The people who build small goods lifts and belt conveyors keep asking us for a reversible AC gear motor that holds its load when the power goes and tells the speed controller how fast it turns. They have the gearheads already, so we make the motor half, some 20,000 a year. It should give 15 W at 1250 rpm either way on 220 V, 50 Hz. Under the controller it runs from 90 to 1400 rpm, or up to 1700 on 60 Hz, and it may draw 64 W in all. With the power off it must hold 0.25 N m at the shaft, also when worn, and a fitter on site should be able to reset it for wear.

The gearhead has a 70 mm square face, four M5 bolts on an 82 mm circle and a recess for a 64 h7 pilot, 2 mm high. It wants a pinion of ten teeth, module 0.5, 30 degree right-hand helix, ending 13 mm beyond the face, and puts 40 N on it sideways. The cabinet holds the run capacitor (1.8 µF at 50 Hz, 1.5 at 60), the changeover switch and the controller, which slows the motor by lowering its voltage. Full mains is there on separate wires. The speed input has two wires and counts twelve AC cycles a turn. Everything goes through one keyed eight-way plug, 4.2 mm pitch. Customers leave us 155 mm behind the mounting face, and I want it under 1.8 kg. It runs 30 minutes at a time, bolted to its gearhead, in rooms from -10 to 35 °C. The case may reach 90 °C. IP20 is enough.

We're a normal small-motor works: winding, moulding, presses, casting, grinding, gear cutting, lathes and mills, with outside suppliers for electronics, springs, rubber, powder parts, forgings, extrusions, laser-cut sheet, heat treatment and coatings.

---

**What the rotor and pinion have to do**

15 W at 1250 rpm is 15 / (2π × 1250/60) = 0.115 N m. The speed range settles the pole count. Two poles would turn at nearly 3000 rpm on 50 Hz, so 1250 rpm would mean more than half slip and a very hot rotor. Four poles give 1500 rpm, which sits just above the range.

A strong main winding with a weak starting winding would favour one direction. I use two equal windings, 45 mechanical degrees apart, so the changeover switch only swaps their roles. Each has four coils of 630 turns of 0.17 mm wire. That makes sixteen slots with one coil side in each. The copper is 630 × π/4 × 0.17² = 14.3 mm² in a slot of about 35 mm², or 41%. This is near the limit for machine insertion.

The M5 bolts limit the diameter. They stand 41 mm from the axis, and a 10 mm washer needs 5 mm of that, so the body must stay inside a 36 mm radius. I make the case 69.6 mm at the front and the stator 64 mm. The core is 64 sheets of 0.5 mm electrical steel, 32 mm long, with a 36 mm bore and a 0.3 mm air gap. Rated torque then asks for a shear of 0.115 / (2π × 0.0177² × 0.032) = 1.8 kPa at the rotor's surface, which is modest. I estimate 0.12 N m at 1250 rpm and 0.164 N m at pull-out.

One progressive die stamps a stator sheet and the rotor sheet from its middle at each stroke. The rotor has 22 closed slots, skewed by one slot pitch, and an A380 cage die-cast through the stack. It is skimmed on its shaft to 35.4 mm.

The brake loads the pinion hardest. Its pitch diameter is 5.77 mm, so 0.35 N m of braking gives 121 N round the pitch circle and 132 N with the separating force. A separate pinion on a 3 mm stub would put 132 × 7 = 924 N mm on that stub, some 350 MPa. I therefore hob the teeth into the C45 shaft. They are to be hardened, which the model doesn't specify yet. The thinnest neck is 4.6 mm and sees about 100 MPa in bending. With thrust, torque and the fillet I estimate 170 MPa.

Two 608 bearings stand 63 mm apart, and the load acts 16 mm in front of the first. That bearing takes 132 × (1 + 16/63) = 166 N in a brake stop and 50 N from the gearhead's 40 N. Its static rating is over 1 kN. The rear bearing is held both ways, and the wave washer takes up the 0.1 mm of play at each of its two retaining rings, so float cannot change the brake's gap. The front one slides under a wave washer of about 67 N, 41 N at worst. The pinion's thrust at pull-out is 33 N. In a brake stop it reaches 121 × tan 30° = 70 N, and the rear bearing's shoulders and rings take it.

**A brake that ignores the controller**

A sliding rotor, pulled in by the stator's own field, would save a coil. But the controller slows the motor by lowering its voltage, so at 90 rpm that brake would drop on. It would also shift the helical pinion in mesh. I use a separate magnet, fed with full mains through a rectifier.

Three springs of 21 N push a steel armature against a lining on the shaft. The lining's mean radius is 16 mm and I take friction as 0.35: 63 × 0.35 × 0.016 = 0.35 N m. The new gap is 0.15 mm. At 0.3 mm the springs still give 60 N, hence 0.34 N m, and friction may fall to about 0.26 before the 0.25 N m is lost.

The yoke is a cup pressed from iron powder, because groove, pockets and holes all lie along the pressing direction. Its coil takes 8 W at about 200 V DC when hot, and some 11 W when cold. I estimate 120 N of pull when new, and 74 N when hot, worn and on low mains. That last margin is thin, so the pull must be measured in that state before release; if it falls short, the coil must be rewound for more. The inner pole stands 0.05 mm back, so that leftover magnetism cannot hold the armature up.

With 55 W for the motor and 1 W of losses, a cold coil kept at full voltage would bring the draw to 67 W, 3 W too much. The rectifier, a potted block on its own board, therefore passes both half waves for half a second at each start and only every second one after that. This halves the coil's voltage and leaves 11 / 4 = 3 W. I expect that to hold the armature, since lifting closes the two gaps in the magnet's path from 0.35 to 0.05 mm together.

The hub slides on the shaft's tail and is locked by two M4 set screws on flats. That is how wear is taken up.

**Speed on two wires**

A Hall sensor or encoder needs a supply, and the controller offers two wires in all. A small generator needs none. Twelve cycles a turn means 24 poles. I use a bought ferrite ring on the shaft's tail, inside a coil between two stamped claw plates. At 90 rpm it gives 18 Hz. A drawn steel cap holds the coil and closes the flux path.

**Housing, leads and assembly**

I first consider one deep casting over motor and brake. It would be nearly 120 mm long, and its wall would block a straight key to the set screws, which are turned from the side. So I split the housing. A die-cast case takes flange, front bearing and stator. A die-cast rear shield takes the other bearing and the brake. A turned tube covers the brake, and a die-cast end plate and the cap close the end. Every fit in the castings that sets the air gap is turned. In iron, the roughly 0.3 kg of aluminium would become about 0.8 kg and break the mass limit.

A moulded PBT cover shuts in the brake dust and carries the rectifier on its outside, away from the disc. Sleeves gather eight leads into the plug: three for the motor, two for the brake, two for speed and one earth. The earth lead has its own screw in the case and takes the long way round the bearing, so a pull reaches it last.

Assembly runs from front to rear. The wound stator is pressed into the case. Rotor and shield go in as one group, held by four M3 × 70 thread-forming screws. Brake magnet, springs, armature and hub follow. The hub is pushed on until the armature stops on the poles, then drawn back by the gap. Cover, barrel, end plate, magnet and cap come last, and two M3 × 50 tie screws hold the end closed.

To reset the brake, the fitter removes cap and end plate, unplugs the mains leads, cuts one cable tie and draws off the barrel. After the coil plug and two screws, the cover lifts off over the speed magnet, which stays on.

**Against the brief**

- 15 W at 1250 rpm, both ways: estimated at 0.12 N m against 0.115; to be tested.
- 90 to 1400 rpm, 1700 on 60 Hz: below the synchronous 1500 and 1800, but the torque left at 1400 and 1700 rpm is still to be worked out; steadiness at 90 rpm to be tested.
- 64 W: not shown yet. I estimate 55 W for the motor, 3 W for the cold brake coil at half voltage and about 1 W of losses, hence 55 + 3 + 1 = 59 W. In the first half second of a start the coil takes its full 11 W, which makes 67 W or more; the buyer has yet to say whether the limit covers that moment. The draw and the hold on the lifted armature are to be tested.
- Holding 0.25 N m: 0.34 worn, by calculation; friction to be tested.
- Reset on site: to be tried. The screws can be reached, but the mains leads leave little slack for drawing off the barrel, and must be lengthened if it doesn't come clear. Each reset takes a new cable tie and fresh thread lock.
- Gearhead face, pinion and plug: met. The flange is 70 mm square with four 5.5 mm holes on 82 mm and a 64 h7 pilot, 2 mm high. The pinion has ten teeth, module 0.5, 30° right-hand, and ends 13 mm out. The plug is keyed, eight-way, 4.2 mm pitch.
- 40 N sideways: met, 50 N on the front bearing against over 1 kN, and 40 × 7 / 9.6 = 29 MPa in the neck, where C45 yields above 300 MPa.
- Twelve cycles a turn on two wires: met, 24 poles / 2 = 12; signal level at 90 rpm to be tested.
- 155 mm: met, 71 + 3.5 + 43 + 7 + 12 = 136.5 mm.
- 1.8 kg: estimated at 1.5 kg; to be weighed.
- 90 °C: I estimate a rise of 52 K after 30 minutes on a gearhead, so 87 °C in a 35 °C room; to be tested, as is a start at -10 °C. The rise counts the brake coil at its full 8 W. On a bench in free air it would pass 90 °C. At 90 rpm the slip is 94%, and the rotor's heat there must be worked out before release.
- IP20: to be tested; joints and lead holes are closed by spigots and grommets.
- 20,000 a year: suits the dies and moulds; not costed.

The weakest point concerns lifts. If the thermal protector trips, it cuts only the motor. The brake stays lifted, and the motor restarts when it has cooled. A lift builder must detect a speed that doesn't match the command and cut both supplies. I can't release the model below until its overheating protection also cuts the brake's supply, no later than the motor's, and restores it no sooner. That may cut into the 30-minute run and is to be tested, also with the motor stalled on its brake. This need is missed: the model still lacks the cut-off. One protector in a wire that motor and brake share would cut and restore both together. For that, the controller's output and the full mains must have a wire in common, which the buyer has to say, and the lead outlet must find room for a fifth lead.

The shaft also has no seal toward the greased gearhead. A lip needs a ground seat in front of the bearing, where the shaft already necks down for the hob, so the front end must be redrawn for one. The two tie screws lie on a line 10.7 mm off the axis, so the far side of the end plate relies on its spigot. A third screw there would stand among the mains leads, so the rectifier board must first be laid out anew.

design.py (build123d, millimetres) builds the pieces and their assembly, and ends with product, the parts list, where each made piece names the folder of its shop programs. Its other words: bodies: what moves as one, the first standing still; joins: how the copies of a body hold; joints: a tree, each at 0 in the pose drawn; after: joints that move first; stops: copies that meet at the end of a range; springs: their two ends; cables: drawn only; order: each copy with the way it comes from, and how far; show: about six seconds of the product at work; stands: false if it is held, hung or bolted down; mounted: what a wall, door or bench holds; in_place: wound, tied or threaded where it sits; carries: the load of its use; yearly: how many are made in a year; spec: the ratings, loads, sizes and flows of such a product; drives: what moves each axis; tolerances: datums, sizes and fits that matter, by piece. Part 1 of 3:

FILE: design.py
"""Reversible 15 W AC motor, 70 mm frame, with pinion shaft, power-off brake and tachogenerator."""

from functools import cache
from math import acos, atan, cos, degrees, pi, radians, sin, sqrt, tan

from build123d import *


# ---- Outside, from the sensor cap up to the flange ----
CAP_D, CAP_HIGH, CAP_EDGE = 46, 12, 2
PLATE_D, PLATE_HIGH, PLATE_EDGE = 69, 7, 1.5
BARREL_D, BARREL_LONG, BARREL_EDGE = 70, 43, 0.3
LIP_D, LIP_HIGH = 68.6, 3.5
CASE_LONG, CASE_FRONT_D, CASE_REAR_D = 71, 69.6, 68.4
FLANGE, FLANGE_THICK, FLANGE_CORNER, FLANGE_BLEND = 70, 5.5, 6.5, 0.6
BOLT_CIRCLE, BOLT_HOLE, BOLT_MOUTH = 82, 5.5, 1  # 70 mm gearhead frame, four M5 bolts
FLANGE_EDGE = 0.3  # chamfer round the turned face and its bolt holes
PAD_WIDE, PAD_LONG = 38, 39
SEAM, LEAD_IN = 0.4, 0.5  # chamfers at the seams and at the mouths of fits
SIDE_DRAFT, BORE_DRAFT, BOSS_DRAFT = 0.55, 0.55, 2
STOCK, ROOT = 0.4, 0.8  # on the machined faces of the castings; radius at the root of ribs and bosses

Z_PLATE = CAP_HIGH + PLATE_HIGH
Z_LIP = Z_PLATE + BARREL_LONG
Z_CASE = Z_LIP + LIP_HIGH
Z_FLANGE = Z_CASE + CASE_LONG

# ---- Where the leads come out ----
OUTLET_ANGLE, OUTLET_BELOW, OUTLET_HOLE = -60, 11.5, 8
BARREL_HOLE_ANGLE, BARREL_HOLE_UP, BARREL_HOLE = -62.5, 27, 10
CAP_HOLE_ANGLE, CAP_HOLE_UP, CAP_HOLE = -67.5, 6.2, 5.2
OUTLET_GROMMET = (10.5, 5, 1)  # rim, bore, thickness of the rims
BARREL_GROMMET = (13.5, 8.5, 1.2)
CAP_GROMMET = (6.4, 4.2, 0.6)
LABEL, LABEL_THICK, LABEL_ANGLE, LABEL_BELOW = 10, 0.15, -41.5, 14
RATING_LABEL = (32, 30)

# ---- Front face and inside of the case; depths count from the flange face ----
PILOT_D, PILOT_HIGH = 64, 2  # 64 h7 pilot of the 70 mm gearhead
DISH_D, DISH_DEEP, FRONT_WALL = 57, 2, 3
NOSE_D, NOSE_HIGH, SHAFT_HOLE = 30, 0.5, 8
HUB_D, HUB_DEEP, SEAT_DEEP = 28, 13.5, 4
SEAT_RELIEF_D, SEAT_RELIEF_DEEP = 16, 2.5
REGISTER_D, REGISTER_LONG, SPIGOT_LONG, SPIGOT_PLAY = 65, 4, 3, 0.04
STATOR_DEEP = 24.5
THROUGH_R, THROUGH_ANGLES, THROUGH_LONG = 29.5, (-1, 91, 181, 271), 70  # all lie behind teeth; one is out of step, so that stator and shield fit one way
SCREW_BOSS_D, SCREW_BOSS_DEEP = 6.4, 16
FORMED_HOLE, FORMED_DRAFT, FORMED_DEEP = 2.85, 0.7, 8  # cored for DIN 7500 M3: 2.85 at the mouth, 2.71 at the screw's tip
EARTH_R, EARTH_ANGLE, EARTH_DEEP, EARTH_HOLE_DEEP = 19.5, 225, 9, 5.6
M3, M3_CLEAR, M4, SHORT_SCREW = 3, 3.4, 4, 6

# ---- Bearings, ISO 15 size 608, and their rings ----
BEARING_BORE, BEARING_D, BEARING_WIDE, INNER_RING_D, BALL_CIRCLE, BALL_D = 8, 22, 7, 12.5, 15, 4
WAVE_D, WAVE_BORE, WAVE_THICK, WAVE_ROOM, WAVES = 21.4, 16.6, 0.3, 1.5, 3  # its room is 1.3 to 2 within the tolerances, for 78 to 41 N
BORE_RING_GROOVE, BORE_RING_THICK = 23, 1  # DIN 472 22 x 1
SHAFT_RING_GROOVE, SHAFT_RING_THICK, RING_PLAY = 7.6, 0.8, 0.1  # DIN 471 8 x 0.8

# ---- Rear shield; depths count from the end of the case ----
SHIELD_DEEP, SHIELD_WEB, SHIELD_RIM_D = 9, 3, 60.4
SHIELD_HUB_HIGH, SHIELD_SEAT_DEEP, SHIELD_BORE = 5.5, 4.5, 17
SHIELD_BOSS_DEEP, SHIELD_RIB, SHIELD_RIB_HIGH = 1.5, 2.4, 3.5
TIE_R, TIE_LONG, TIE_HEAD_D, TAP_MOUTH = 28, 50, 6, 4.2  # DIN 7985 M3
TIE_ANGLES = (15, 150)  # the second stands behind the cap, off the diameter, so that plate and cap fit one way

# ---- Barrel, end plate and cap ----
BARREL_BORE, BARREL_PLAY = 66.5, 0.08
PLATE_WEB, PLATE_RIM_D, PLATE_HOLE, RECESS_DEEP = 2.5, 62.4, 24.5, 2
SOCKET_D, SOCKET_BORE, SOCKET_HIGH = 9.4, 6.4, 2.5  # for the screw guides of the brake cover
CAP_SHEET, CAP_FLANGE_D, CAP_DRAW_R, RECESS_PLAY = 0.6, 63, 1.8, 0.4
Z_CAP_FLANGE = CAP_HIGH + RECESS_DEEP - CAP_SHEET

# ---- Stator ----
SHEET, SHEETS = 0.5, 64
STATOR_D, STATOR_BORE, STATOR_PRESS = 64, 36, 0.1
NOTCH_WIDE, NOTCH_CORNER = 4, 1.9  # round-bottomed, since the yoke's flux passes between notch and slot
SLOTS, TOOTH, SLOT_MOUTH, SLOT_START, SLOT_END, SLOT_CORNER = 16, 2.6, 1.8, 18.7, 25.4, 3
FILM, LINER_START, LINER_CUFF = 0.19, 18.95, 2.5  # liners and wedges of oriented polyester film, class B
WEDGE_LAP = 2.75  # the wedge's legs lie inside the liner's, for 3 of creepage to the teeth
COIL_SPAN, COIL_R, COIL_WIDE, COIL_DEEP = 3, 22.05, 5.1, 6.3  # slots spanned; the bundle in a slot
# End turns up to their middle: radius, degrees in from the slot, height over the core, lean, width and depth of the bundle
MAIN_TURN = [(23.8, 0.8, 4.5, 8, 5.1, 6.3), (25.8, 4, 6.4, 35, 5.6, 5.2), (26.8, 10, 7.8, 65, 6.6, 4.4), (27, 20, 8.4, 86, 7.4, 4.2)]
AUX_TURN = [(22, 0.3, 5, 8, 5.2, 6.2), (21.6, 2.8, 7.8, 35, 5.6, 5.5), (21.5, 9, 9.9, 65, 5.8, 5.2), (21.5, 20, 10.7, 86, 6, 5.2)]
END_TURN_HIGH, PHASE_FILM = 13, 0.2  # pressed flat to this height; the film between the phases
LACING_ANGLES, LACING_WIDE, LACING_THICK = (0, 270), 2, 0.3
# A stitch round both windings where they cross, over every second tooth: radius, height over the core and corner
STITCH, STITCH_WIDE = [(18.65, 13.25, 1.7), (23.2, 13.25, 3), (29.1, 11.15, 2.6), (29.1, 4.8, 2.5), (25.5, 4.8, 2), (18.65, 6.95, 2.8)], 1
PROTECTOR, PROTECTOR_R, PROTECTOR_ANGLE = (6, 14, 3.2), 21.6, 90
STACK = SHEET * SHEETS
SLOT_PITCH = 360 / SLOTS
SLOT_ANGLES = [(k + 0.5) * SLOT_PITCH for k in range(SLOTS)]
STITCH_ANGLES = [k * SLOT_PITCH for k in range(1, SLOTS, 2)]
MAIN_ANGLES, AUX_ANGLES = (45, 135, 225, 315), (0, 90, 180, 270)  # four poles
Z_CORE = Z_FLANGE - STATOR_DEEP - STACK

# ---- Rotor and shaft ----
AIR_GAP, ROTOR_BORE, ROTOR_PRESS = 0.3, 10, 0.04  # the seat is knurled as well
ROTOR_SKIM = 0.1  # a side; the sheets are blanked over size, and the cast rotor is turned true to its journals
BARS, ROTOR_TOOTH, BAR_START, BAR_END, BAR_CORNERS = 22, 1.6, 9, 17.25, (0.4, 0.5)  # the bridge over each bar is as thin as the die can punch it
END_RING_BORE, END_RING_HIGH, END_RING_DRAFT = 17, 7, 7
COLLAR_D, WAIST_D, TAIL_BORE, TAIL_PLAY, TAIL_UP = 12, 9.8, 7, 0.02, 5
TAIL_THREAD, TAIL_DRILLED, TAP_DRILL, CENTRE_D = 7.5, 10, 2.5, (4, 2.4)  # centres in the tail and in the pinion
RELIEF_D, RELIEF_WIDE, FLAT_DEEP, FLAT_LONG = 7.6, 1.3, 0.5, 8
TEETH, MODULE, HELIX, SHIFT, PINION_OUT, PINION_LONG = 10, 0.5, 30, 0.15, 13, 12  # right-handed
# The hob runs out in a hollow neck, one arc from the teeth's root up to the journal, with no step. Braking puts 130 N on the teeth: 120 MPa there, 170 with the fillet.
NECK_D, NECK_FILLET = 4.6, 1  # the teeth don't run out into the shank
JOURNAL_D = BEARING_BORE + 0.004  # the middle of k5
TAIL_D = TAIL_BORE - TAIL_PLAY
ROTOR_D = STATOR_BORE - 2 * AIR_GAP
END_RING_D = ROTOR_D  # the rings cover the bars, and their cones lead the stack into the stator's bore
SKEW = 360 / BARS
PITCH_D = TEETH * MODULE / cos(radians(HELIX))
PINION_D = PITCH_D + 2 * MODULE * (1 + SHIFT)
Z_REAR_BEARING = Z_CASE - SHIELD_SEAT_DEEP
Z_FRONT_BEARING = Z_FLANGE - SEAT_DEEP - WAVE_ROOM - BEARING_WIDE
# Steps of the shaft, from its tail
AT_RING = Z_REAR_BEARING - SHAFT_RING_THICK - RING_PLAY - TAIL_UP
AT_JOURNAL = AT_RING - 2.1
AT_SHOULDER = Z_REAR_BEARING + BEARING_WIDE - TAIL_UP
AT_SEAT = Z_CORE - TAIL_UP
AT_COLLAR = AT_SEAT + STACK
AT_FRONT = Z_FRONT_BEARING - TAIL_UP
AT_NECK = AT_FRONT + BEARING_WIDE + LEAD_IN
SHAFT_LONG = Z_FLANGE + PINION_OUT - TAIL_UP
AT_PINION = SHAFT_LONG - PINION_LONG
AT_TEETH = AT_PINION - NECK_FILLET

# ---- Brake ----
YOKE_D, YOKE_HIGH, YOKE_BORE, YOKE_PILOT_HIGH, YOKE_PILOT_PLAY = 52, 17, 9, 2, 0.15
POLE_D, GROOVE_D, GROOVE_DEEP, LEAD_SLOT, LEAD_SLOT_ANGLE = 21, 34, 14, 3.6, 55
BRAKE_R, POCKET_D, POCKET_DEEP, YOKE_SCREW_LONG = 21.5, 6, 9, 14
YOKE_SCREW_ANGLES, PIN_ANGLES, SPRING_ANGLES = (75, 195, 315), (115, 235, 355), (35, 155, 275)
PIN_D, PIN_LONG, PIN_PRESS, PIN_PLAY = 3, 22, 0.02, 0.4
SPRING_D, SPRING_WIRE, SPRING_COILS, SPRING_FREE = 5.5, 0.8, 7, 12.8  # 21 N each, for 0.35 N m
BRAKE_GAP, ARMATURE_D, ARMATURE_THICK = 0.15, 50, 2.8
POLE_STEP = 0.05  # the inner pole stands back, so that remanence holds the lifted armature with 6 N against springs of 65 N
LINING_D, LINING_BORE, LINING_THICK, LINING_STOCK = 38, 26, 2, 0.3  # faced on its hub
DISC_THICK, DISC_EDGE, BOSS_D, BOSS_LONG, HUB_STEP = 2.5, 0.3, 20, 7, 0.8
SET_SCREW_ANGLES, SET_SCREW_LONG = (0, 90), 6
BOBBIN_WALL, GLUE = 0.9, 0.1
BRAKE_BOBBIN_D, BRAKE_BOBBIN_HIGH, BRAKE_COIL_D = 32.8, 13.2, 32
GATE_FLAT = 0.6  # on the bobbin's flanges; the gate's stub stands 0.5 proud at most
START_GROOVE, TAPE, RESIN_BELOW, COIL_LEAD_UP = (1, 0.35), 0.15, 0.3, 7  # for the wire's start; three layers round a coil; over the pole face
Z_YOKE = Z_CASE - SHIELD_DEEP
Z_POLE = Z_YOKE - YOKE_HIGH
BOBBIN_UP = GROOVE_DEEP - BRAKE_BOBBIN_HIGH
Z_ARMATURE = Z_POLE - BRAKE_GAP - ARMATURE_THICK
Z_DISC = Z_ARMATURE - LINING_THICK
SET_SCREW_BELOW = DISC_THICK + BOSS_LONG / 2
AT_FLATS = Z_DISC - SET_SCREW_BELOW - TAIL_UP
SPRING_FITTED = POCKET_DEEP + BRAKE_GAP

# ---- Brake cover: it shuts in the disc and its dust, carries the rectifier outside, and guides the tie screws ----
COVER_WALL, COVER_PLAY, COVER_LAP, COVER_CLEAR, COVER_DRAFT, COVER_BLEND = 1.5, 0.2, 2.5, 0.8, 0.6, 0.5
COLLAR_BORE, COLLAR_WALL, COLLAR_IN = 21, 1.3, 1.5  # it passes over the sensor's magnet, and enters the end plate
POST_D, GUIDE_BORE, GUIDE_SHORT = 6.4, 3.5, 0.5
COVER_SCREW_R, COVER_SCREW_ANGLES, COVER_SCREW_LONG = 29.2, (75, 255), 35
FORK_PLAY, FORK_R, FORK_HIGH = 0.5, 31.8, 5  # two ribs clock the barrel by its grommet
COVER_RIB, COVER_RIB_ANGLES = 1.1, (*TIE_ANGLES, *COVER_SCREW_ANGLES, 215, 340)
Z_COVER = Z_DISC - DISC_THICK - COVER_CLEAR - COVER_WALL
Z_PLATE_WEB = CAP_HIGH + RECESS_DEEP + PLATE_WEB
COVER_RIM, COVER_TOP, COLLAR_LONG = Z_POLE + COVER_LAP - Z_COVER, Z_YOKE - Z_COVER, Z_COVER - Z_PLATE_WEB + COLLAR_IN

# ---- Brake rectifier; its parts face the end plate ----
BOARD_D, BOARD_HOLE, BOARD_THICK, BOARD_OFF = 57, 24.5, 1.6, 2
BOARD_EAR, BOARD_NOTCH, BOARD_SCREW_HOLE = 7.4, 7, 3.4
RECTIFIER, RECTIFIER_R, RECTIFIER_ANGLE = (11, 22, 7), 20, 112  # a potted block: along the radius, across it, and its height
ANCHOR_R, ANCHOR_ANGLE, ANCHOR_SPAN, ANCHOR_HOLE = 21.5, 268, 5.2, 2.8  # a cable tie through the board anchors the mains leads
# Latching connectors of 3 mm pitch (Micro-Fit 43650 and 43645): ways, radius and angle of the mated pair. Only the outer ways are wired.
MAINS_SOCKET, COIL_SOCKET = (4, 20.2, 205), (3, 19.5, 328)
WAY_PITCH, SOCKET_SIDE, SOCKET_BACK, SOCKET_MOUTH, SOCKET_THICK, NOSE_LONG, PLUG_END, PLUG_SIDE = 3, 3.3, 1, 8.9, 4.4, 6.6, 16.3, 1.9
SOCKET_PEGS, SOCKET_PEG_D, SOCKET_PEG_AT = {3: [0], 4: [-2.35, 2.35]}, 3, 4.32  # by the number of ways
Z_BOARD = Z_COVER - BOARD_OFF
Z_PARTS = Z_BOARD - BOARD_THICK

# ---- Tachogenerator ----
POLES, CLAW_SHEET, CLAW_BEND, CLAW_PLAY = 24, 0.8, 0.6, 0.2
CLAW_R, CLAW_HIGH, CLAW_ROOT, CLAW_TIP, CLAW_TIP_R, CLAW_PLATE_BORE = 11, 7, 3, 1.4, 0.4, 26.6
CLAW_NOTCH, PEG_R, PEG_D, PEG_HIGH, PEG_PLAY = 4, 16.5, 2, 0.7, 0.3
SENSOR_BOBBIN_D, SENSOR_BOBBIN_HIGH, SENSOR_COIL_D = 38, 7.2, 35
MAGNET_D, MAGNET_BORE, MAGNET_HIGH = 20, 14, 6
BUSH_FLOOR, BUSH_FLANGE_D, BUSH_FLANGE, MAGNET_SCREW_LONG = 1.6, 16, 1.5, 8
CLAW_STEP = 360 / POLES
CLAW_ANGLE = CAP_HOLE_ANGLE - CLAW_STEP / 2
Z_CLAW = CAP_EDGE - sqrt(CLAW_PLAY * (CAP_EDGE - CAP_SHEET - CLAW_PLAY / 4))  # its rim seats in the corner of the cap
Z_BUSH = TAIL_UP - BUSH_FLOOR

# ---- Harness. A sleeve's rows: radius, angle, height, width, thickness ----
WIRE, EARTH_WIRE = 1.45, 1.7  # cross-linked motor lead, 450/750 V, 125 C, 0.25 mm2; the earth is 0.75 mm2, thin-walled
COIL_WIRE, LINK_WIRE = 1, 0.7  # 300 V, 0.14 mm2, for brake coil and sensor; sleeved links between the coils
WIRE_PITCH, SLEEVE_WALL, EARTH_LOOP_R = 1.5, 0.4, 19
SENSOR_SLEEVE = [(22, -67.5, 6.2, 4.2, 4.2), (25, -67.5, 6.2, 4.2, 4.2), (31, -67, 7.2, 4.2, 4.2), (36.6, -65.3, 11.6, 4.2, 4.2),
                 (38.5, -63.9, 19, 4.2, 4.2), (38.3, -63.9, 28, 4.2, 4.2), (38.3, -65.2, 36.5, 4.2, 4.2), (38.5, -65.5, 40.5, 4.2, 4.2)]
FLAT_SLEEVE = [(38.35, -65.3, 37.3, 7.2, 5.6), (38.85, -65.8, 45, 6.8, 5), (38.5, -65.4, 53, 6.2, 4.8), (37.7, -63.8, 63, 5.8, 4.8),
               (37.1, -61.7, 75, 5.8, 4.8), (37.1, -59.8, 89, 5.8, 4.8), (37.1, -59.2, 103, 5.8, 4.8), (37.1, -59.8, 111, 5.6, 4.6),
               (37.3, -60.1, 115.5, 5.4, 4.5), (38.9, -60.4, 119.1, 5.1, 4.4), (42.2, -61, 120.5, 4.8, 4.4), (44.2, -61.6, 120.6, 4.8, 4.4)]
OUTLET_SLEEVE = [(30, -60, 125, 5, 5), (35.5, -60, 125, 5, 5), (42, -61, 125, 4.8, 4.4), (44.2, -61.6, 125, 4.8, 4.4)]
MAIN_SLEEVE = [(42, -61, 122.7, 9.6, 10), (46.8, -62.5, 122.9, 9.8, 9.8), (52, -65.8, 120.3, 9.8, 9), (53.6, -69.2, 114.2, 9.6, 8),
               (51.8, -73.7, 105.5, 9.2, 7.6), (47, -82, 94.5, 9, 7.4), (41.8, -95, 81.3, 9.6, 6.6), (38.4, -111, 72, 11.4, 5.2),
               (37.4, -130, 67, 13.4, 4.4),
               (37.4, -155, 63.5, 13, 4.4), (37.4, -185, 61.5, 12, 4.4), (37.6, -212, 59, 11.4, 4.6),
               (38.3, -236, 53.5, 10.6, 5.2), (39.6, -250, 44, 10, 6), (41, -255, 33, 10, 6.4)]
TIE_WIDE, TIE_THICK, TIE_HEAD, TIE_PAWL, TIE_HEAD_ANGLE, TIE_IN = 2.5, 0.6, (2.4, 4, 3.6), 1.6, 65, 1.6
PLUG, PLUG_PITCH, PLUG_R, PLUG_ANGLE = (9.6, 18, 19.6), 4.2, 42, 105  # 4.2 mm pitch, two rows of four
TERMINAL_THICK, TERMINAL_LONG, TERMINAL_BARREL, LOCK_WASHER = 0.6, 9.5, 2.6, 0.4


def polar(radius, angle, z=0):
    return Vector(radius * cos(radians(angle)), radius * sin(radians(angle)), z)


def around(radius, angles):
    return [Pos(polar(radius, a)) * Rot(0, 0, a) for a in angles]


def lean(height, draft):
    return height * tan(radians(draft))


def outline(points, plane=Plane.XZ):
    """A closed sketch; a third number rounds that corner."""
    with BuildSketch() as sketch:
        with BuildLine():
            Polyline([p[:2] for p in points], close=True)
        make_face()
        for x, y, radius in (p for p in points if len(p) == 3):
            fillet(sketch.vertices().sort_by_distance((x, y, 0))[0], radius)
    return plane * sketch.sketch


def annulus(outer, inner, z=0):
    with BuildSketch(Plane.XY.offset(z)) as sketch:
        Circle(outer / 2)
        Circle(inner / 2, mode=Mode.SUBTRACT)
    return sketch.sketch


def oval(plane, wide, thick):
    """The section of a sleeve or of a bundle of wire, in four quarters."""
    ends, pull = [Vector(wide / 2, 0), Vector(0, thick / 2), Vector(-wide / 2, 0), Vector(0, -thick / 2)], 0.56
    with BuildSketch() as sketch:
        with BuildLine():
            for a, b in zip(ends, ends[1:] + ends[:1]):
                Bezier(a, a + b * pull, b + a * pull, b)
        make_face()
    return plane * sketch.sketch


def radial_plane(angle, z, radius=0):
    return Plane(polar(radius, angle, z), x_dir=polar(1, angle + 90), z_dir=polar(1, angle))


# ---- Housing ----
def flank(wide, high):
    """Half the section of a rib or boss that stands on z = 0, with its draft and its rounded root."""
    foot = wide / 2 + lean(high, BOSS_DRAFT)
    return [(foot + ROOT + 0.1, -1), (foot + ROOT + 0.1, 0), (foot, 0, ROOT), (wide / 2, high)]


def screw_boss(high, d=SCREW_BOSS_D):
    with BuildPart() as boss:
        revolve(outline([(0, -1), *flank(d, high), (0, high)]), Axis.Z)
    return boss.part


def rib(long, wide, high):
    side = flank(wide, high)
    with BuildPart() as web:
        extrude(outline(side + [(-p[0], *p[1:]) for p in reversed(side)], Plane.YZ), amount=long / 2, both=True)
    return web.part


def case_radius(below):
    return (CASE_FRONT_D + (CASE_REAR_D - CASE_FRONT_D) * (below - FLANGE_THICK) / (CASE_LONG - FLANGE_THICK)) / 2


def case_inside(below):
    return STATOR_D / 2 - 0.25 - lean(CASE_LONG - below, BORE_DRAFT)


@cache
def case_casting():
    """The case as it leaves the die; the flange face is z = 0."""
    rear, floor = CASE_LONG + STOCK, DISH_DEEP + FRONT_WALL
    pilot, seat, hub = PILOT_D / 2 + STOCK, BEARING_D / 2 - STOCK, HUB_D / 2
    with BuildPart() as case:
        with BuildSketch(Plane.XY.offset(STOCK)):
            RectangleRounded(FLANGE, FLANGE, FLANGE_CORNER)
        extrude(amount=-FLANGE_THICK - STOCK, taper=SIDE_DRAFT)
        revolve(outline([(0, -1), (FLANGE / 2 + 1, -1), (FLANGE / 2 + 1, -FLANGE_THICK), (CASE_FRONT_D / 2, -FLANGE_THICK, FLANGE_BLEND),
                         (case_radius(rear), -rear), (0, -rear)]), Axis.Z)
        # Pad for the rating label
        with BuildSketch(Plane.XY.offset(-FLANGE_THICK)):
            Rectangle(FLANGE / 2 + 1, PAD_WIDE, align=(Align.MIN, Align.CENTER))
        extrude(amount=-PAD_LONG, taper=SIDE_DRAFT)
        # Pad and blend end flush with the sides of the flange
        with BuildSketch(Plane.XY.offset(STOCK)):
            RectangleRounded(FLANGE, FLANGE, FLANGE_CORNER)
        extrude(amount=-rear - 1, taper=SIDE_DRAFT, mode=Mode.INTERSECT)
        fillet([case.edges().sort_by_distance((CASE_FRONT_D / 2 - 6, side * PAD_WIDE / 2, -PAD_LONG / 2))[0] for side in (-1, 1)], FLANGE_BLEND)
        # Pilot, dish and nose
        revolve(outline([(0, 0), (pilot + 1, 0), (pilot + 1, STOCK), (pilot + 0.1, STOCK, ROOT), (pilot, PILOT_HIGH + STOCK), (0, PILOT_HIGH + STOCK)]), Axis.Z)
        revolve(outline([(0, NOSE_HIGH), (NOSE_D / 2, NOSE_HIGH, 1), (NOSE_D / 2 + 0.5, -DISH_DEEP, 1), (DISH_D / 2 - 0.7, -DISH_DEEP, 1.5),
                         (DISH_D / 2, PILOT_HIGH + STOCK), (0, PILOT_HIGH + STOCK)]), Axis.Z, mode=Mode.SUBTRACT)
        # Room for the stator, round the hub of the front bearing
        revolve(outline([(0, 1), (SHAFT_HOLE / 2, 1), (SHAFT_HOLE / 2 + 0.2, -SEAT_RELIEF_DEEP), (SEAT_RELIEF_D / 2 - 0.2, -SEAT_RELIEF_DEEP, 0.8),
                         (SEAT_RELIEF_D / 2, -SEAT_DEEP - STOCK), (seat - 0.2, -SEAT_DEEP - STOCK, 0.8), (seat + 0.1, -HUB_DEEP), (hub, -HUB_DEEP, 1),
                         (hub + 0.4, -floor, 1.2), (case_inside(floor), -floor, 1), (case_inside(rear), -rear), (0, -rear)]), Axis.Z, mode=Mode.SUBTRACT)
        # Bosses for the through screws and the earth screw, cored for thread-forming screws
        for places, deep, hole_deep in ((around(THROUGH_R, THROUGH_ANGLES), SCREW_BOSS_DEEP, FORMED_DEEP), (around(EARTH_R, [EARTH_ANGLE]), EARTH_DEEP, EARTH_HOLE_DEEP)):
            with Locations([Pos(0, 0, -floor) * place for place in places]):
                add(screw_boss(deep - floor), rotation=(180, 0, 0))
            with BuildPart(mode=Mode.PRIVATE) as core:
                revolve(outline([(0, 0), (FORMED_HOLE / 2 + 0.4, 0), (FORMED_HOLE / 2, 0.4), (FORMED_HOLE / 2 - lean(hole_deep - 0.4, FORMED_DRAFT), hole_deep), (0, hole_deep)]), Axis.Z)
            with Locations([Pos(0, 0, -deep) * place for place in places]):
                add(core.part, mode=Mode.SUBTRACT)
        # Bolt holes with rounded mouths
        mouth = BOLT_HOLE / 2 + lean(FLANGE_THICK, BOSS_DRAFT)
        with BuildPart(mode=Mode.PRIVATE) as pin:
            revolve(outline([(0, STOCK), (BOLT_HOLE / 2, STOCK), (mouth, -FLANGE_THICK, BOLT_MOUTH), (mouth + 1.2, -FLANGE_THICK),
                             (mouth + 1.2, -FLANGE_THICK - 1), (0, -FLANGE_THICK - 1)]), Axis.Z)
        with PolarLocations(BOLT_CIRCLE / 2, 4, 45):
            add(pin.part, mode=Mode.SUBTRACT)
    return case.part


def make_case():
    pilot, register, bore, seat = PILOT_D / 2, REGISTER_D / 2, STATOR_D / 2, BEARING_D / 2
    end, skin = -CASE_LONG, CASE_REAR_D / 2
    with BuildPart() as case:
        add(case_casting())
        # Flange face and pilot
        revolve(outline([(FLANGE, 0), (pilot, 0), (pilot, PILOT_HIGH - LEAD_IN), (pilot - LEAD_IN, PILOT_HIGH), (NOSE_D / 2, PILOT_HIGH),
                         (NOSE_D / 2, PILOT_HIGH + 1), (FLANGE, PILOT_HIGH + 1)]), Axis.Z, mode=Mode.SUBTRACT)
        # Broken edges round that face and its bolt holes
        with BuildPart(mode=Mode.SUBTRACT):
            with BuildSketch(Plane.XY.offset(-FLANGE_EDGE - 1)) as rim:
                RectangleRounded(FLANGE + 2, FLANGE + 2, FLANGE_CORNER + 1)
            extrude(amount=FLANGE_EDGE + 2)
            extrude(rim.sketch, amount=FLANGE_EDGE + 2, taper=45, mode=Mode.SUBTRACT)
        with PolarLocations(BOLT_CIRCLE / 2, 4, 45):
            CounterSinkHole(BOLT_HOLE / 2, BOLT_HOLE / 2 + FLANGE_EDGE, FLANGE_THICK, 90)
        # End face, register and stator seat
        revolve(outline([(0, end - 1), (skin + 1, end - 1), (skin + 1, end + 1 + SEAM), (skin - SEAM, end), (register + 0.3, end), (register, end + 0.3),
                         (register, end + REGISTER_LONG), (bore, end + REGISTER_LONG + 1.5), (bore, -STATOR_DEEP), (0, -STATOR_DEEP)]), Axis.Z, mode=Mode.SUBTRACT)
        # Seat of the front bearing
        revolve(outline([(0, -HUB_DEEP), (seat + LEAD_IN, -HUB_DEEP), (seat, -HUB_DEEP + LEAD_IN), (seat, -SEAT_DEEP), (0, -SEAT_DEEP)]), Axis.Z, mode=Mode.SUBTRACT)
        # Lead outlet
        with BuildSketch(radial_plane(OUTLET_ANGLE, -OUTLET_BELOW, THROUGH_R)):
            Circle(OUTLET_HOLE / 2)
        extrude(amount=OUTLET_HOLE, mode=Mode.SUBTRACT)
    return case.part


SHIELD_THREADS = sorted([(a, r) for r, angles in ((TIE_R, TIE_ANGLES), (BRAKE_R, YOKE_SCREW_ANGLES), (COVER_SCREW_R, COVER_SCREW_ANGLES)) for a in angles])


@cache
def shield_casting():
    """The rear shield as it leaves the die; z = 0 meets the case."""
    back, web, top = -SHIELD_DEEP - STOCK, SHIELD_WEB - SHIELD_DEEP, SPIGOT_LONG
    lip, front, rear = LIP_D / 2 + STOCK, REGISTER_D / 2 + STOCK, BARREL_BORE / 2 + STOCK
    seat, hub, bore = BEARING_D / 2 - STOCK, HUB_D / 2, SHIELD_BORE / 2 - STOCK
    with BuildPart() as shield:
        revolve(outline([(bore - 0.1, back), (rear - 0.1, back), (rear + 0.1, -LIP_HIGH - STOCK), (lip - 0.1, -LIP_HIGH - STOCK), (lip, STOCK), (front + 0.05, STOCK),
                         (front - 0.1, top), (SHIELD_RIM_D / 2 + 0.3, top), (SHIELD_RIM_D / 2, web, 1), (hub + 0.4, web, 1.2), (hub, SHIELD_HUB_HIGH, 1),
                         (seat + 0.1, SHIELD_HUB_HIGH), (seat - 0.2, STOCK - SHIELD_SEAT_DEEP, 0.8), (bore + 0.1, STOCK - SHIELD_SEAT_DEEP)]), Axis.Z)
        # Ribs from the hub to the rim, each through a boss
        with Locations((0, 0, web)):
            with Locations(around((hub + SHIELD_RIM_D / 2) / 2, sorted({a for a, _ in SHIELD_THREADS}))):
                add(rib(SHIELD_RIM_D / 2 - hub + 1, SHIELD_RIB, SHIELD_RIB_HIGH))
            with Locations([polar(r, a) for a, r in SHIELD_THREADS]):
                add(screw_boss(-web - SHIELD_BOSS_DEEP))
        # Cored holes for the through screws
        with BuildSketch(Plane.XY.offset(back)):
            with Locations(around(THROUGH_R, THROUGH_ANGLES)):
                Circle(M3_CLEAR / 2)
        extrude(amount=top - back, taper=-1, mode=Mode.SUBTRACT)
    return shield.part


def make_rear_shield():
    back, top = -SHIELD_DEEP, SPIGOT_LONG
    lip, front, rear = LIP_D / 2, (REGISTER_D - SPIGOT_PLAY) / 2, (BARREL_BORE - BARREL_PLAY) / 2
    seat, bore, groove = BEARING_D / 2, SHIELD_BORE / 2, BEARING_WIDE - SHIELD_SEAT_DEEP
    with BuildPart() as shield:
        add(shield_casting())
        # Both spigots, the lip and the back face
        revolve(outline([(0, back), (rear - LEAD_IN, back), (rear, back + LEAD_IN), (rear, -LIP_HIGH), (lip, -LIP_HIGH), (lip, -SEAM), (lip - SEAM, 0), (front, 0),
                         (front, top - 0.3), (front - 0.3, top), (front - 0.3, top + 1), (lip + 1, top + 1), (lip + 1, back - 1), (0, back - 1)]), Axis.Z, mode=Mode.SUBTRACT)
        # Bearing seat, ring groove and the bore that centres the brake
        revolve(outline([(0, back), (bore + 0.3, back), (bore, back + 0.3), (bore, -SHIELD_SEAT_DEEP), (seat, -SHIELD_SEAT_DEEP), (seat, SHIELD_HUB_HIGH - LEAD_IN),
                         (seat + LEAD_IN, SHIELD_HUB_HIGH), (0, SHIELD_HUB_HIGH)]), Axis.Z, mode=Mode.SUBTRACT)
        with BuildSketch(Plane.XY.offset(groove)):
            Circle(BORE_RING_GROOVE / 2)
        extrude(amount=BORE_RING_THICK + RING_PLAY, mode=Mode.SUBTRACT)
        # Countersunk threads for the tie screws, the brake and its cover
        with Locations([Pos(polar(r, a, back)) * Rot(180, 0, 0) for a, r in SHIELD_THREADS]):
            CounterSinkHole(M3 / 2, TAP_MOUTH / 2, SHIELD_DEEP, 90)
    return shield.part


def make_brake_barrel():
    skin, bore, edge = BARREL_D / 2, BARREL_BORE / 2, BARREL_EDGE
    with BuildPart() as barrel:
        revolve(outline([(bore + edge, 0), (skin - edge, 0), (skin, edge), (skin, BARREL_LONG - edge), (skin - edge, BARREL_LONG), (bore + edge, BARREL_LONG),
                         (bore, BARREL_LONG - edge), (bore, edge)]), Axis.Z)
        with BuildSketch(radial_plane(BARREL_HOLE_ANGLE, BARREL_HOLE_UP)):
            Circle(BARREL_HOLE / 2)
        extrude(amount=BARREL_D, mode=Mode.SUBTRACT)
    return barrel.part


@cache
def plate_casting():
    """The end plate as it leaves the die; z = 0 meets the barrel."""
    skin, spigot, recess = PLATE_D / 2, BARREL_BORE / 2 + STOCK, (CAP_FLANGE_D + RECESS_PLAY) / 2 - STOCK
    floor = RECESS_DEEP - PLATE_HIGH
    web = floor + PLATE_WEB
    with BuildPart() as plate:
        revolve(outline([(PLATE_HOLE / 2, floor - STOCK), (recess - 0.1, floor - STOCK), (recess + 0.1, -PLATE_HIGH), (skin - lean(PLATE_HIGH, 1.5), -PLATE_HIGH, PLATE_EDGE),
                         (skin, STOCK), (spigot + 0.05, STOCK), (spigot - 0.1, SPIGOT_LONG), (PLATE_RIM_D / 2 + 0.3, SPIGOT_LONG), (PLATE_RIM_D / 2, web, 1),
                         (PLATE_HOLE / 2 + 0.2, web)]), Axis.Z)
        # Sockets, which take the cover's screw guides and so clock the plate, with cored holes
        with Locations((0, 0, web)):
            with Locations(around(TIE_R, TIE_ANGLES)):
                add(screw_boss(SOCKET_HIGH, SOCKET_D))
        with BuildPart(mode=Mode.PRIVATE) as core:
            hole, mouth = M3_CLEAR / 2 + 0.1, SOCKET_BORE / 2 + lean(SOCKET_HIGH, BOSS_DRAFT)
            revolve(outline([(0, floor - STOCK), (hole, floor - STOCK), (hole + lean(PLATE_WEB, BOSS_DRAFT), web), (SOCKET_BORE / 2, web, 0.5), (mouth, web + SOCKET_HIGH - 0.3),
                             (mouth + 0.3, web + SOCKET_HIGH), (mouth + 0.45, SPIGOT_LONG), (0, SPIGOT_LONG)]), Axis.Z)
        with Locations(around(TIE_R, TIE_ANGLES)):
            add(core.part, mode=Mode.SUBTRACT)
    return plate.part


def make_end_plate():
    skin, spigot, recess = PLATE_D / 2, (BARREL_BORE - BARREL_PLAY) / 2, (CAP_FLANGE_D + RECESS_PLAY) / 2
    with BuildPart() as plate:
        add(plate_casting())
        # Spigot for the barrel
        revolve(outline([(skin + 1, 0), (spigot, 0), (spigot, SPIGOT_LONG - LEAD_IN), (spigot - LEAD_IN, SPIGOT_LONG), (skin + 1, SPIGOT_LONG)]), Axis.Z, mode=Mode.SUBTRACT)
        # Recess that centres the cap
        revolve(outline([(0, -PLATE_HIGH), (recess + 0.3, -PLATE_HIGH), (recess, 0.3 - PLATE_HIGH), (recess, RECESS_DEEP - PLATE_HIGH), (0, RECESS_DEEP - PLATE_HIGH)]),
                Axis.Z, mode=Mode.SUBTRACT)
    return plate.part


def cap_faces(rim):
    """The outer and the inner face of the drawn cap, from its axis out to rim."""
    top, skin = CAP_HIGH + RECESS_DEEP, CAP_D / 2
    return ([(0, 0), (skin, 0, CAP_EDGE), (skin, top - CAP_SHEET, CAP_DRAW_R), (rim, top - CAP_SHEET)],
            [(0, CAP_SHEET), (skin - CAP_SHEET, CAP_SHEET, CAP_EDGE - CAP_SHEET), (skin - CAP_SHEET, top, CAP_DRAW_R + CAP_SHEET), (rim, top)])


def make_sensor_cap():
    outer, inner = cap_faces(CAP_FLANGE_D / 2)
    with BuildPart() as cap:
        revolve(outline(outer + inner[::-1]), Axis.Z)
        with Locations(around(TIE_R, TIE_ANGLES)):
            Hole(M3_CLEAR / 2)
        with BuildSketch(radial_plane(CAP_HOLE_ANGLE, CAP_HOLE_UP)):
            Circle(CAP_HOLE / 2)
        extrude(amount=CAP_D, mode=Mode.SUBTRACT)
    return cap.part


# ---- Grommets, sleeves and labels (bought) ----
def grommet(sizes, hole, inside, outside):
    """Bent to a round wall between two radii; it points along +x from the motor's axis."""
    rim, bore, thick = sizes
    with BuildPart() as rubber:
        for d, near, far in ((rim, inside - thick, inside), (hole, inside, outside), (rim, outside, outside + thick)):
            with BuildPart() as layer:
                with BuildSketch(Plane.YZ):
                    Circle(d / 2)
                    Circle(bore / 2, mode=Mode.SUBTRACT)
                extrude(amount=far + 1)
                extrude(Rot(0, 0, 180) * annulus(2 * far, 2 * near), amount=rim, both=True, mode=Mode.INTERSECT)
                if d == rim and near == outside:
                    fillet(layer.faces().sort_by(Axis.X)[-1].outer_wire().edges(), thick / 2)
    return rubber.part


def make_outlet_grommet():
    return grommet(OUTLET_GROMMET, OUTLET_HOLE, case_inside(OUTLET_BELOW), case_radius(OUTLET_BELOW))


def make_barrel_grommet():
    return grommet(BARREL_GROMMET, BARREL_HOLE, BARREL_BORE / 2, BARREL_D / 2)


def make_cap_grommet():
    return grommet(CAP_GROMMET, CAP_HOLE, CAP_D / 2 - CAP_SHEET, CAP_D / 2)


def stations(rows, count, tilt=0):
    """Planes along a sleeve, x across it and y away from the motor, with its width and thickness there.
    Where the sleeve runs straight outward, y points up (tilt 1) or down (tilt -1)."""
    points = [polar(*row[:3]) for row in rows]
    path = Edge.make_spline(points)
    marks = [0, *(path.param_at_point(p) for p in points[1:-1]), 1]
    found = []
    for share in (k / (count - 1) for k in range(count)):
        at, way = path @ share, path % share
        k = max(i for i in range(len(rows) - 1) if marks[i] <= share)
        part = (share - marks[k]) / (marks[k + 1] - marks[k])
        wide, thick = (a + (b - a) * part for a, b in zip(rows[k][3:], rows[k + 1][3:]))
        out = Vector(at.X, at.Y, 0).normalized()
        found.append((Plane(at, x_dir=(out + Vector(0, 0, tilt * way.dot(out))).cross(way), z_dir=way), wide, thick))
    return found


SENSOR_RUN, FLAT_RUN = stations(SENSOR_SLEEVE, 15, -1), stations(FLAT_SLEEVE, 33, -1)
OUTLET_RUN, MAIN_RUN = stations(OUTLET_SLEEVE, 6, 1), stations(MAIN_SLEEVE, 50, 1)


def sleeve(run):
    with BuildPart() as tube:
        for wall, mode in ((0, Mode.ADD), (SLEEVE_WALL, Mode.SUBTRACT)):
            loft([oval(plane, wide - 2 * wall, thick - 2 * wall) for plane, wide, thick in run], mode=mode)
    return tube.part


def make_sensor_sleeve():
    return sleeve(SENSOR_RUN)


def make_flat_sleeve():
    with BuildPart() as tube:
        add(sleeve(FLAT_RUN))
        # Slit in its back for the brake leads
        with BuildSketch(radial_plane(FLAT_SLEEVE[1][1], Z_PLATE + BARREL_HOLE_UP + 1, BARREL_D / 2)):
            SlotOverall(10, 4, rotation=90)
        extrude(amount=3.4, mode=Mode.SUBTRACT)
    return tube.part


def make_outlet_sleeve():
    return sleeve(OUTLET_RUN)


def make_main_sleeve():
    return sleeve(MAIN_RUN)


def cable_tie(loop, head_at):
    """Drawn tight round a sketch, with its head at a place in the sketch's plane."""
    with BuildPart() as tie:
        with BuildSketch():
            add(loop)
            offset(amount=TIE_THICK)
        extrude(amount=TIE_WIDE / 2, both=True)
        with BuildSketch():
            with Locations(head_at):
                RectangleRounded(*TIE_HEAD[:2], 1)
        extrude(amount=TIE_HEAD[2] / 2, both=True)
        # The pawl's room, beside the cut end of the strap
        with Locations(head_at):
            with Locations((TIE_THICK, 0)):
                Box(TIE_HEAD[0], TIE_PAWL, TIE_WIDE, mode=Mode.SUBTRACT)
        extrude(loop, amount=TIE_HEAD[2], both=True, mode=Mode.SUBTRACT)
    return tie.part


def make_cable_tie():
    _, wide, thick = MAIN_RUN[0]
    return cable_tie(oval(Plane.XY, wide, thick), around((wide + thick) / 4 + TIE_HEAD[0] / 2, [TIE_HEAD_ANGLE]))


def make_mains_lead_tie():
    """Through the board and round both orange leads; y = 0 is the face that they lie on."""
    side, pair = (ANCHOR_SPAN - TIE_THICK) / 2, (WIRE_PITCH + WIRE) / 2
    loop = outline([(-side, -BOARD_THICK, 0.3), (side, -BOARD_THICK, 0.3), (side, 0.2, 0.5), (pair - 0.2, WIRE, 0.6), (0.2 - pair, WIRE, 0.6), (-side, 0.2, 0.5)], Plane.XY)
    return cable_tie(loop, around(WIRE + TIE_HEAD[0] / 2, [90]))


def make_earth_label():
    low, high = (case_radius(LABEL_BELOW + s * LABEL) for s in (1, -1))
    with BuildPart() as label:
        revolve(Rot(0, 0, 180) * outline([(low, -LABEL), (low + LABEL_THICK, -LABEL), (high + LABEL_THICK, LABEL), (high, LABEL)]), Axis.Z)
        with BuildSketch(Plane.YZ):
            RectangleRounded(LABEL - 0.4, LABEL + 0.5, 1)
        extrude(amount=FLANGE, mode=Mode.INTERSECT)
    return label.part


def make_rating_label():
    with BuildPart() as label:
        with BuildSketch(Plane.YZ):
            RectangleRounded(*RATING_LABEL, 1.5)
        extrude(amount=LABEL_THICK)
    return label.part


def make_plug():
    """Housing with eight crimped sockets; the cut corners of its towers key it."""
    deep, wide, high = PLUG
    with BuildPart() as plug:
        with BuildSketch(Plane.XY.offset(high / 2)):
            RectangleRounded(deep, wide, 0.6)
        extrude(amount=high / 2)
        with BuildSketch() as towers:
            with GridLocations(PLUG_PITCH, PLUG_PITCH, 2, 4):
                Rectangle(3.6, 3.6)
            chamfer(towers.vertices().group_by(Axis.X)[0], 0.9)
        extrude(amount=high / 2)
        for z, amount, d in ((0, 7, 2.2), (high, -4, 2.6)):
            with BuildSketch(Plane.XY.offset(z)):
                with GridLocations(PLUG_PITCH, PLUG_PITCH, 2, 4):
                    Rectangle(d, d)
            extrude(amount=amount, mode=Mode.SUBTRACT)
        # Latch
        x = deep / 2
        extrude(outline([(x, 11), (x + 1.6, 11), (x + 1.6, 6), (x + 0.6, 6), (x + 1.8, 3.5), (x + 2.8, 3.5), (x + 2.8, 18), (x + 1.6, 18), (x + 1.6, 12.5), (x, 12.5)]),
                amount=1.8, both=True)
    return plug.part


# ---- Stator ----
def slot_side(x, slots, tooth):
    """Half the width of a slot that lies along +x between teeth with parallel sides."""
    return x * tan(pi / slots) - tooth / 2 / cos(pi / slots)


def both_sides(points):
    return points + [(p[0], -p[1], *p[2:]) for p in reversed(points)]


def stator_slot():
    return both_sides([(STATOR_BORE / 2 - 1, SLOT_MOUTH / 2), (SLOT_START, SLOT_MOUTH / 2, 0.25), (SLOT_START, slot_side(SLOT_START, SLOTS, TOOTH), 0.25),
                       (SLOT_END, slot_side(SLOT_END, SLOTS, TOOTH), SLOT_CORNER)])


def screw_notch():
    return both_sides([(STATOR_D / 2 + 1, NOTCH_WIDE / 2), (THROUGH_R - M3_CLEAR / 2, NOTCH_WIDE / 2, NOTCH_CORNER)])


def make_stator_lamination():
    with BuildPart() as sheet:
        with BuildSketch():
            Circle((STATOR_D + STATOR_PRESS) / 2)
            Circle(STATOR_BORE / 2, mode=Mode.SUBTRACT)
            with Locations(around(0, SLOT_ANGLES)):
                add(outline(stator_slot(), Plane.XY), mode=Mode.SUBTRACT)
            with Locations(around(0, THROUGH_ANGLES)):
                add(outline(screw_notch(), Plane.XY), mode=Mode.SUBTRACT)
        extrude(amount=SHEET)
    return sheet.part


def film_fold(crown, tips, inset):
    """A U of film that lies inset from both walls of a slot, with its crown and its tips at these radii: centre, outer radius, degrees folded and length of a leg."""
    slant, way = pi / SLOTS, 1 if crown > tips else -1
    centre = (crown + way * (TOOTH / 2 + inset)) / (1 + way * sin(slant))
    radius = abs(crown - centre)
    return centre, radius, 180 + way * SLOT_PITCH, abs(centre - radius * sin(slant) - tips) / cos(slant)


LINER_FOLD, WEDGE_FOLD = film_fold(SLOT_END, LINER_START, 0), film_fold(SLOT_START, LINER_START + WEDGE_LAP, FILM)


def folded_film(fold, facing):
    centre, radius, angle, leg = fold
    with BuildPart() as film:
        with BuildSketch():
            with BuildLine():
                crown = CenterArc((centre, 0), radius - FILM / 2, facing - angle / 2, angle)
                Line(crown @ 0, crown @ 0 - (crown % 0) * leg)
                Line(crown @ 1, crown @ 1 + (crown % 1) * leg)
            trace(line_width=FILM)
        extrude(amount=STACK / 2 + LINER_CUFF, both=True)
    return film.part


def make_slot_liner():
    return folded_film(LINER_FOLD, 0)


def make_slot_wedge():
    return folded_film(WEDGE_FOLD, 180)


def turn_sections(turn, skin=0):
    """Through one end turn, from cuff to cuff; it faces +x, and the middle of the core is z = 0."""
    half = COIL_SPAN * SLOT_PITCH / 2
    rows = [(r, inward - half, *rest) for r, inward, *rest in [(COIL_R, 0, LINER_CUFF, 0, COIL_WIDE, COIL_DEEP), *turn]]
    rows += [(r, -angle, high, 180 - tilt, wide, deep) for r, angle, high, tilt, wide, deep in reversed(rows)]
    return [oval(Plane(polar(r, angle, STACK / 2 + high), x_dir=polar(1, angle), z_dir=polar(sin(radians(tilt)), angle + 90, cos(radians(tilt)))), deep + 2 * skin, wide + 2 * skin)
            for r, angle, high, tilt, wide, deep in rows]


def end_turn(turn, skin=0):
    with BuildPart() as head:
        loft(turn_sections(turn, skin))
        split(bisect_by=Plane.XY.offset(STACK / 2 + END_TURN_HIGH + skin), keep=Keep.BOTTOM)
    return head.part


def coil(turn):
    """The bundle of one pole."""
    first, *_, last = turn_sections(turn)
    with BuildPart() as bundle:
        add(end_turn(turn))
        extrude([first.face(), last.face()], amount=STACK + 2 * LINER_CUFF, dir=(0, 0, -1))
        add(end_turn(turn), rotation=(180, 0, 0))
    return bundle.part


def make_phase_wrap():
    """Wrapped round an auxiliary end turn, it keeps the capacitor's 400 V off the enamel where the main coils cross."""
    with BuildPart() as wrap:
        add(end_turn(AUX_TURN, PHASE_FILM))
        add(end_turn(AUX_TURN), mode=Mode.SUBTRACT)
    return wrap.part


def make_main_coil():
    return coil(MAIN_TURN)


def make_auxiliary_coil():
    return coil(AUX_TURN)


def make_lead_lacing():
    """Binds the motor's leads to the crown of an auxiliary coil, which then takes a pull on the harness. Its origin is on top of the crown's wrap."""
    _, _, middle, _, high, deep = AUX_TURN[-1]
    low = middle - high / 2 - END_TURN_HIGH - 2 * PHASE_FILM + 0.1
    with BuildPart() as lacing:
        for out, mode in ((LACING_THICK, Mode.ADD), (0, Mode.SUBTRACT)):
            side = deep / 2 + PHASE_FILM + out
            extrude(outline([(-side, low - out, 2.7 + out), (side, low - out, 2.7 + out), (side, WIRE + out, 1.6 + out), (-side, WIRE + out, 1.6 + out)]),
                    amount=LACING_WIDE / 2, both=True, mode=mode)
    return lacing.part


def make_head_lacing():
    """One stitch, about the motor's axis; the core's face is z = 0."""
    with BuildPart() as stitch:
        with BuildSketch(Plane.XZ):
            add(outline(STITCH, Plane.XY))
            offset(amount=LACING_THICK)
            add(outline(STITCH, Plane.XY), mode=Mode.SUBTRACT)
        extrude(amount=STITCH_WIDE / 2, both=True)
    return stitch.part


def make_thermal_protector():
    with BuildPart() as protector:
        with BuildSketch(Plane.XZ):
            RectangleRounded(PROTECTOR[0], PROTECTOR[2], 1, align=(Align.CENTER, Align.MIN))
        extrude(amount=PROTECTOR[1] / 2, both=True)
    return protector.part


# ---- Rotor ----
def rotor_slot(inset=0):
    start, end = BAR_START + inset, BAR_END - inset
    return both_sides([(x, slot_side(x, BARS, ROTOR_TOOTH + 2 * inset), corner) for x, corner in zip((start, end), BAR_CORNERS)])


def make_rotor_lamination():
    with BuildPart() as sheet:
        with BuildSketch():
            Circle(ROTOR_D / 2)
            Circle(ROTOR_BORE / 2, mode=Mode.SUBTRACT)
            with PolarLocations(0, BARS):
                add(outline(rotor_slot(), Plane.XY), mode=Mode.SUBTRACT)
        extrude(amount=SHEET)
    return sheet.part

def end_ring():
    inner, outer, side = END_RING_BORE / 2, END_RING_D / 2, lean(END_RING_HIGH, END_RING_DRAFT)
    return [(inner, 0), (outer, 0), (outer - side, END_RING_HIGH, 0.8), (inner + side, END_RING_HIGH, 0.8)]


@cache
def cage_bar():
    """One bar, skewed by a slot pitch."""
    # Smooth, where the melt also fills the steps between the sheets
    return Solid.extrude_linear_with_rotation(outline(rotor_slot(0.03), Plane.XY).face(), (0, 0, 0), (0, 0, STACK), SKEW)


def make_rotor_cage():
    with BuildPart() as cage:
        revolve(outline([(p[0], -p[1], *p[2:]) for p in end_ring()]), Axis.Z)
        revolve(outline([(p[0], STACK + p[1], *p[2:]) for p in end_ring()]), Axis.Z)
        with PolarLocations(0, BARS):
            add(cage_bar())
    return cage.part


def pinion_section():
    """Involute teeth in the plane across the shaft."""
    pressure = atan(tan(radians(20)) / cos(radians(HELIX)))
    base, tip, root = PITCH_D / 2 * cos(pressure), PINION_D / 2, PITCH_D / 2 - MODULE * (1.25 - SHIFT)
    involute = lambda a: tan(a) - a
    half = lambda r: degrees((pi / 2 + 2 * SHIFT * tan(radians(20))) / TEETH + involute(pressure) - involute(acos(min(base / r, 1))))
    flank = [base + (tip - base) * k / 4 for k in range(5)]
    with BuildSketch() as teeth:
        with BuildLine():
            for middle in (k * 360 / TEETH for k in range(TEETH)):
                for side in (-1, 1):
                    Spline([polar(root, middle + side * half(base)), *(polar(r, middle + side * half(r)) for r in flank)])
                ThreePointArc(polar(tip, middle - half(tip)), polar(tip, middle), polar(tip, middle + half(tip)))
                ThreePointArc(polar(root, middle + half(base)), polar(root, middle + 180 / TEETH), polar(root, middle + 360 / TEETH - half(base)))
        make_face()
    return teeth.sketch


def make_shaft():
    tail, journal, waist, seat, collar, neck = TAIL_D / 2, JOURNAL_D / 2, WAIST_D / 2, (ROTOR_BORE + ROTOR_PRESS) / 2, COLLAR_D / 2, NECK_D / 2
    edge = 0.3
    with BuildPart() as shaft:
        revolve(outline([(0, 0), (tail - edge, 0), (tail, edge), (tail, AT_JOURNAL), (journal, AT_JOURNAL + 1), (journal, AT_SHOULDER), (waist, AT_SHOULDER),
                         (waist, AT_SEAT - 1), (seat, AT_SEAT), (seat, AT_COLLAR), (collar, AT_COLLAR), (collar, AT_FRONT), (journal, AT_FRONT),
                         (journal, AT_NECK - LEAD_IN), (journal - edge, AT_NECK), (journal - edge, AT_TEETH), (0, AT_TEETH)]), Axis.Z)
        # Helical pinion
        long = SHAFT_LONG - AT_TEETH
        with Locations((0, 0, AT_TEETH)):
            add(Solid.extrude_linear_with_rotation(pinion_section().face(), (0, 0, 0), (0, 0, long), degrees(long * tan(radians(HELIX)) / (PITCH_D / 2))))
        # Hollow neck
        with BuildSketch(Plane.XZ):
            with BuildLine():
                sweep_up = TangentArc((neck, AT_TEETH), (journal - edge, AT_NECK), tangent=(0, -1))
                blend = TangentArc((neck, AT_TEETH), (neck + NECK_FILLET, AT_PINION), tangent=(0, 1))
                Polyline(blend @ 1, (collar, AT_PINION), (collar, AT_NECK), sweep_up @ 1)
            make_face()
        revolve(axis=Axis.Z, mode=Mode.SUBTRACT)
        # Ring groove, and reliefs for the grinding wheel
        for d, start, wide in ((SHAFT_RING_GROOVE, AT_RING, SHAFT_RING_THICK + RING_PLAY), (RELIEF_D, AT_SHOULDER - RELIEF_WIDE, RELIEF_WIDE),
                               (RELIEF_D, AT_FRONT, RELIEF_WIDE)):
            extrude(annulus(2 * COLLAR_D, d, start), amount=wide, mode=Mode.SUBTRACT)
        # Flats for the set screws of the brake hub
        with Locations((0, 0, AT_FLATS)):
            with Locations(around(tail, SET_SCREW_ANGLES)):
                Box(2 * FLAT_DEEP, TAIL_D, FLAT_LONG, mode=Mode.SUBTRACT)
        # Thread in the tail, and both centres
        mouth, tip = (d / 2 for d in CENTRE_D)
        revolve(outline([(0, 0), (mouth, 0), (M3 / 2, (mouth - M3 / 2) / tan(pi / 6)), (M3 / 2, TAIL_THREAD), (TAP_DRILL / 2, TAIL_THREAD), (TAP_DRILL / 2, TAIL_DRILLED),
                         (0, TAIL_DRILLED + lean(TAP_DRILL / 2, 31))]), Axis.Z, mode=Mode.SUBTRACT)
        revolve(outline([(0, SHAFT_LONG), (tip, SHAFT_LONG), (0, SHAFT_LONG - tip / tan(pi / 6))]), Axis.Z, mode=Mode.SUBTRACT)
    return shaft.part


def make_bearing_outer_ring():
    """With the balls and both shields."""
    inner, outer = INNER_RING_D / 2 + 0.1, BEARING_D / 2
    with BuildPart() as ring:
        revolve(outline([(inner, 0.3), (outer - 1.6, 0.3), (outer - 1.6, 0), (outer, 0, 0.3), (outer, BEARING_WIDE, 0.3), (outer - 1.6, BEARING_WIDE),
                         (outer - 1.6, BEARING_WIDE - 0.3), (inner, BEARING_WIDE - 0.3)]), Axis.Z)
        with Locations((0, 0, BEARING_WIDE / 2)):
            Torus(BALL_CIRCLE / 2, BALL_D / 2)
    return ring.part


def make_bearing_inner_ring():
    with BuildPart() as ring:
        extrude(annulus(INNER_RING_D, BEARING_BORE), amount=BEARING_WIDE)
        with Locations((0, 0, BEARING_WIDE / 2)):
            Torus(BALL_CIRCLE / 2, BALL_D / 2 + 0.05, mode=Mode.SUBTRACT)
    return ring.part


def make_wave_washer():
    """Preloads both bearings against the thrust of the pinion."""
    # Drawn 0.15 into each seat; free, it stands 1.3 higher than its room
    swing, steps = (WAVE_ROOM - WAVE_THICK) / 2 + 0.15, 12
    with BuildPart() as washer:
        rims = [Edge.make_spline([polar(d / 2, k * 360 / WAVES / steps, (WAVE_ROOM - WAVE_THICK) / 2 + swing * cos(2 * pi * k / steps)) for k in range(steps + 1)],
                                 [polar(1, 90), polar(1, 90 + 360 / WAVES)]) for d in (WAVE_BORE, WAVE_D)]
        with PolarLocations(0, WAVES):
            add(Solid.extrude(Face.make_surface_from_curves(*rims), (0, 0, WAVE_THICK)))
    return washer.part


def retaining_ring(outer, inner, thick, lug_r, lug_angle, lug_d, eye):
    with BuildPart() as ring:
        with BuildSketch():
            add(annulus(outer, inner))
            Polygon((0, 0), polar(outer, -lug_angle), polar(outer, lug_angle), align=None, mode=Mode.SUBTRACT)
            with Locations(around(lug_r, (-lug_angle, lug_angle))):
                Circle(lug_d / 2)
                Circle(eye / 2, mode=Mode.SUBTRACT)
        extrude(amount=thick)
    return ring.part


def make_bore_ring():
    return retaining_ring(BORE_RING_GROOVE, 18.6, BORE_RING_THICK, 9, 22, 4.2, 2)


def make_shaft_ring():
    return retaining_ring(10.6, SHAFT_RING_GROOVE, SHAFT_RING_THICK, 5.4, 20, 3, 1.2)


# ---- Brake ----
def yoke_groove():
    """The coil's groove, with the slot for its leads."""
    with BuildSketch() as groove:
        add(annulus(GROOVE_D, POLE_D))
        with Locations(around(BRAKE_R, [LEAD_SLOT_ANGLE])):
            Rectangle(YOKE_D - GROOVE_D + 2, LEAD_SLOT)
    return groove.sketch


def make_brake_yoke():
    """Its back is z = 0, and the pole faces look down."""
    with BuildPart() as yoke:
        with BuildSketch():
            Circle(YOKE_D / 2)
        extrude(amount=-YOKE_HIGH)
        with BuildSketch():
            Circle((SHIELD_BORE - YOKE_PILOT_PLAY) / 2)
        extrude(amount=YOKE_PILOT_HIGH)
        Hole(YOKE_BORE / 2)
        extrude(Pos(0, 0, -YOKE_HIGH) * yoke_groove(), amount=GROOVE_DEEP, mode=Mode.SUBTRACT)
        extrude(annulus(POLE_D + 1, YOKE_BORE - 1, -YOKE_HIGH), amount=POLE_STEP, mode=Mode.SUBTRACT)
        with BuildSketch(Plane.XY.offset(-YOKE_HIGH)):
            with Locations(around(BRAKE_R, SPRING_ANGLES + YOKE_SCREW_ANGLES)):
                Circle(POCKET_D / 2)
        extrude(amount=POCKET_DEEP, mode=Mode.SUBTRACT)
        with Locations(around(BRAKE_R, YOKE_SCREW_ANGLES)):
            Hole(M3_CLEAR / 2)
        with Locations(around(BRAKE_R, PIN_ANGLES)):
            Hole((PIN_D - PIN_PRESS) / 2)
    return yoke.part


def bobbin_section(bore, outer, high):
    """The flanges thin toward their rims, so that the slides draw."""
    inner, rim, tube = bore / 2, outer / 2, bore / 2 + BOBBIN_WALL
    root = BOBBIN_WALL + lean(rim - tube, 1)
    return [(inner, 0), (rim, 0), (rim, BOBBIN_WALL), (tube, root, 0.3), (tube, high - root, 0.3), (rim, high - BOBBIN_WALL), (rim, high), (inner, high),
            (inner - lean(high / 2, 0.6), high / 2)]


def winding(bobbin, outer):
    (tube, low, _), (_, high, _) = bobbin[3:5]
    with BuildPart() as wire:
        revolve(outline([(tube, low, 0.3), (outer / 2, low, 0.6), (outer / 2, high, 0.6), (tube, high, 0.3)]), Axis.Z)
    return wire.part
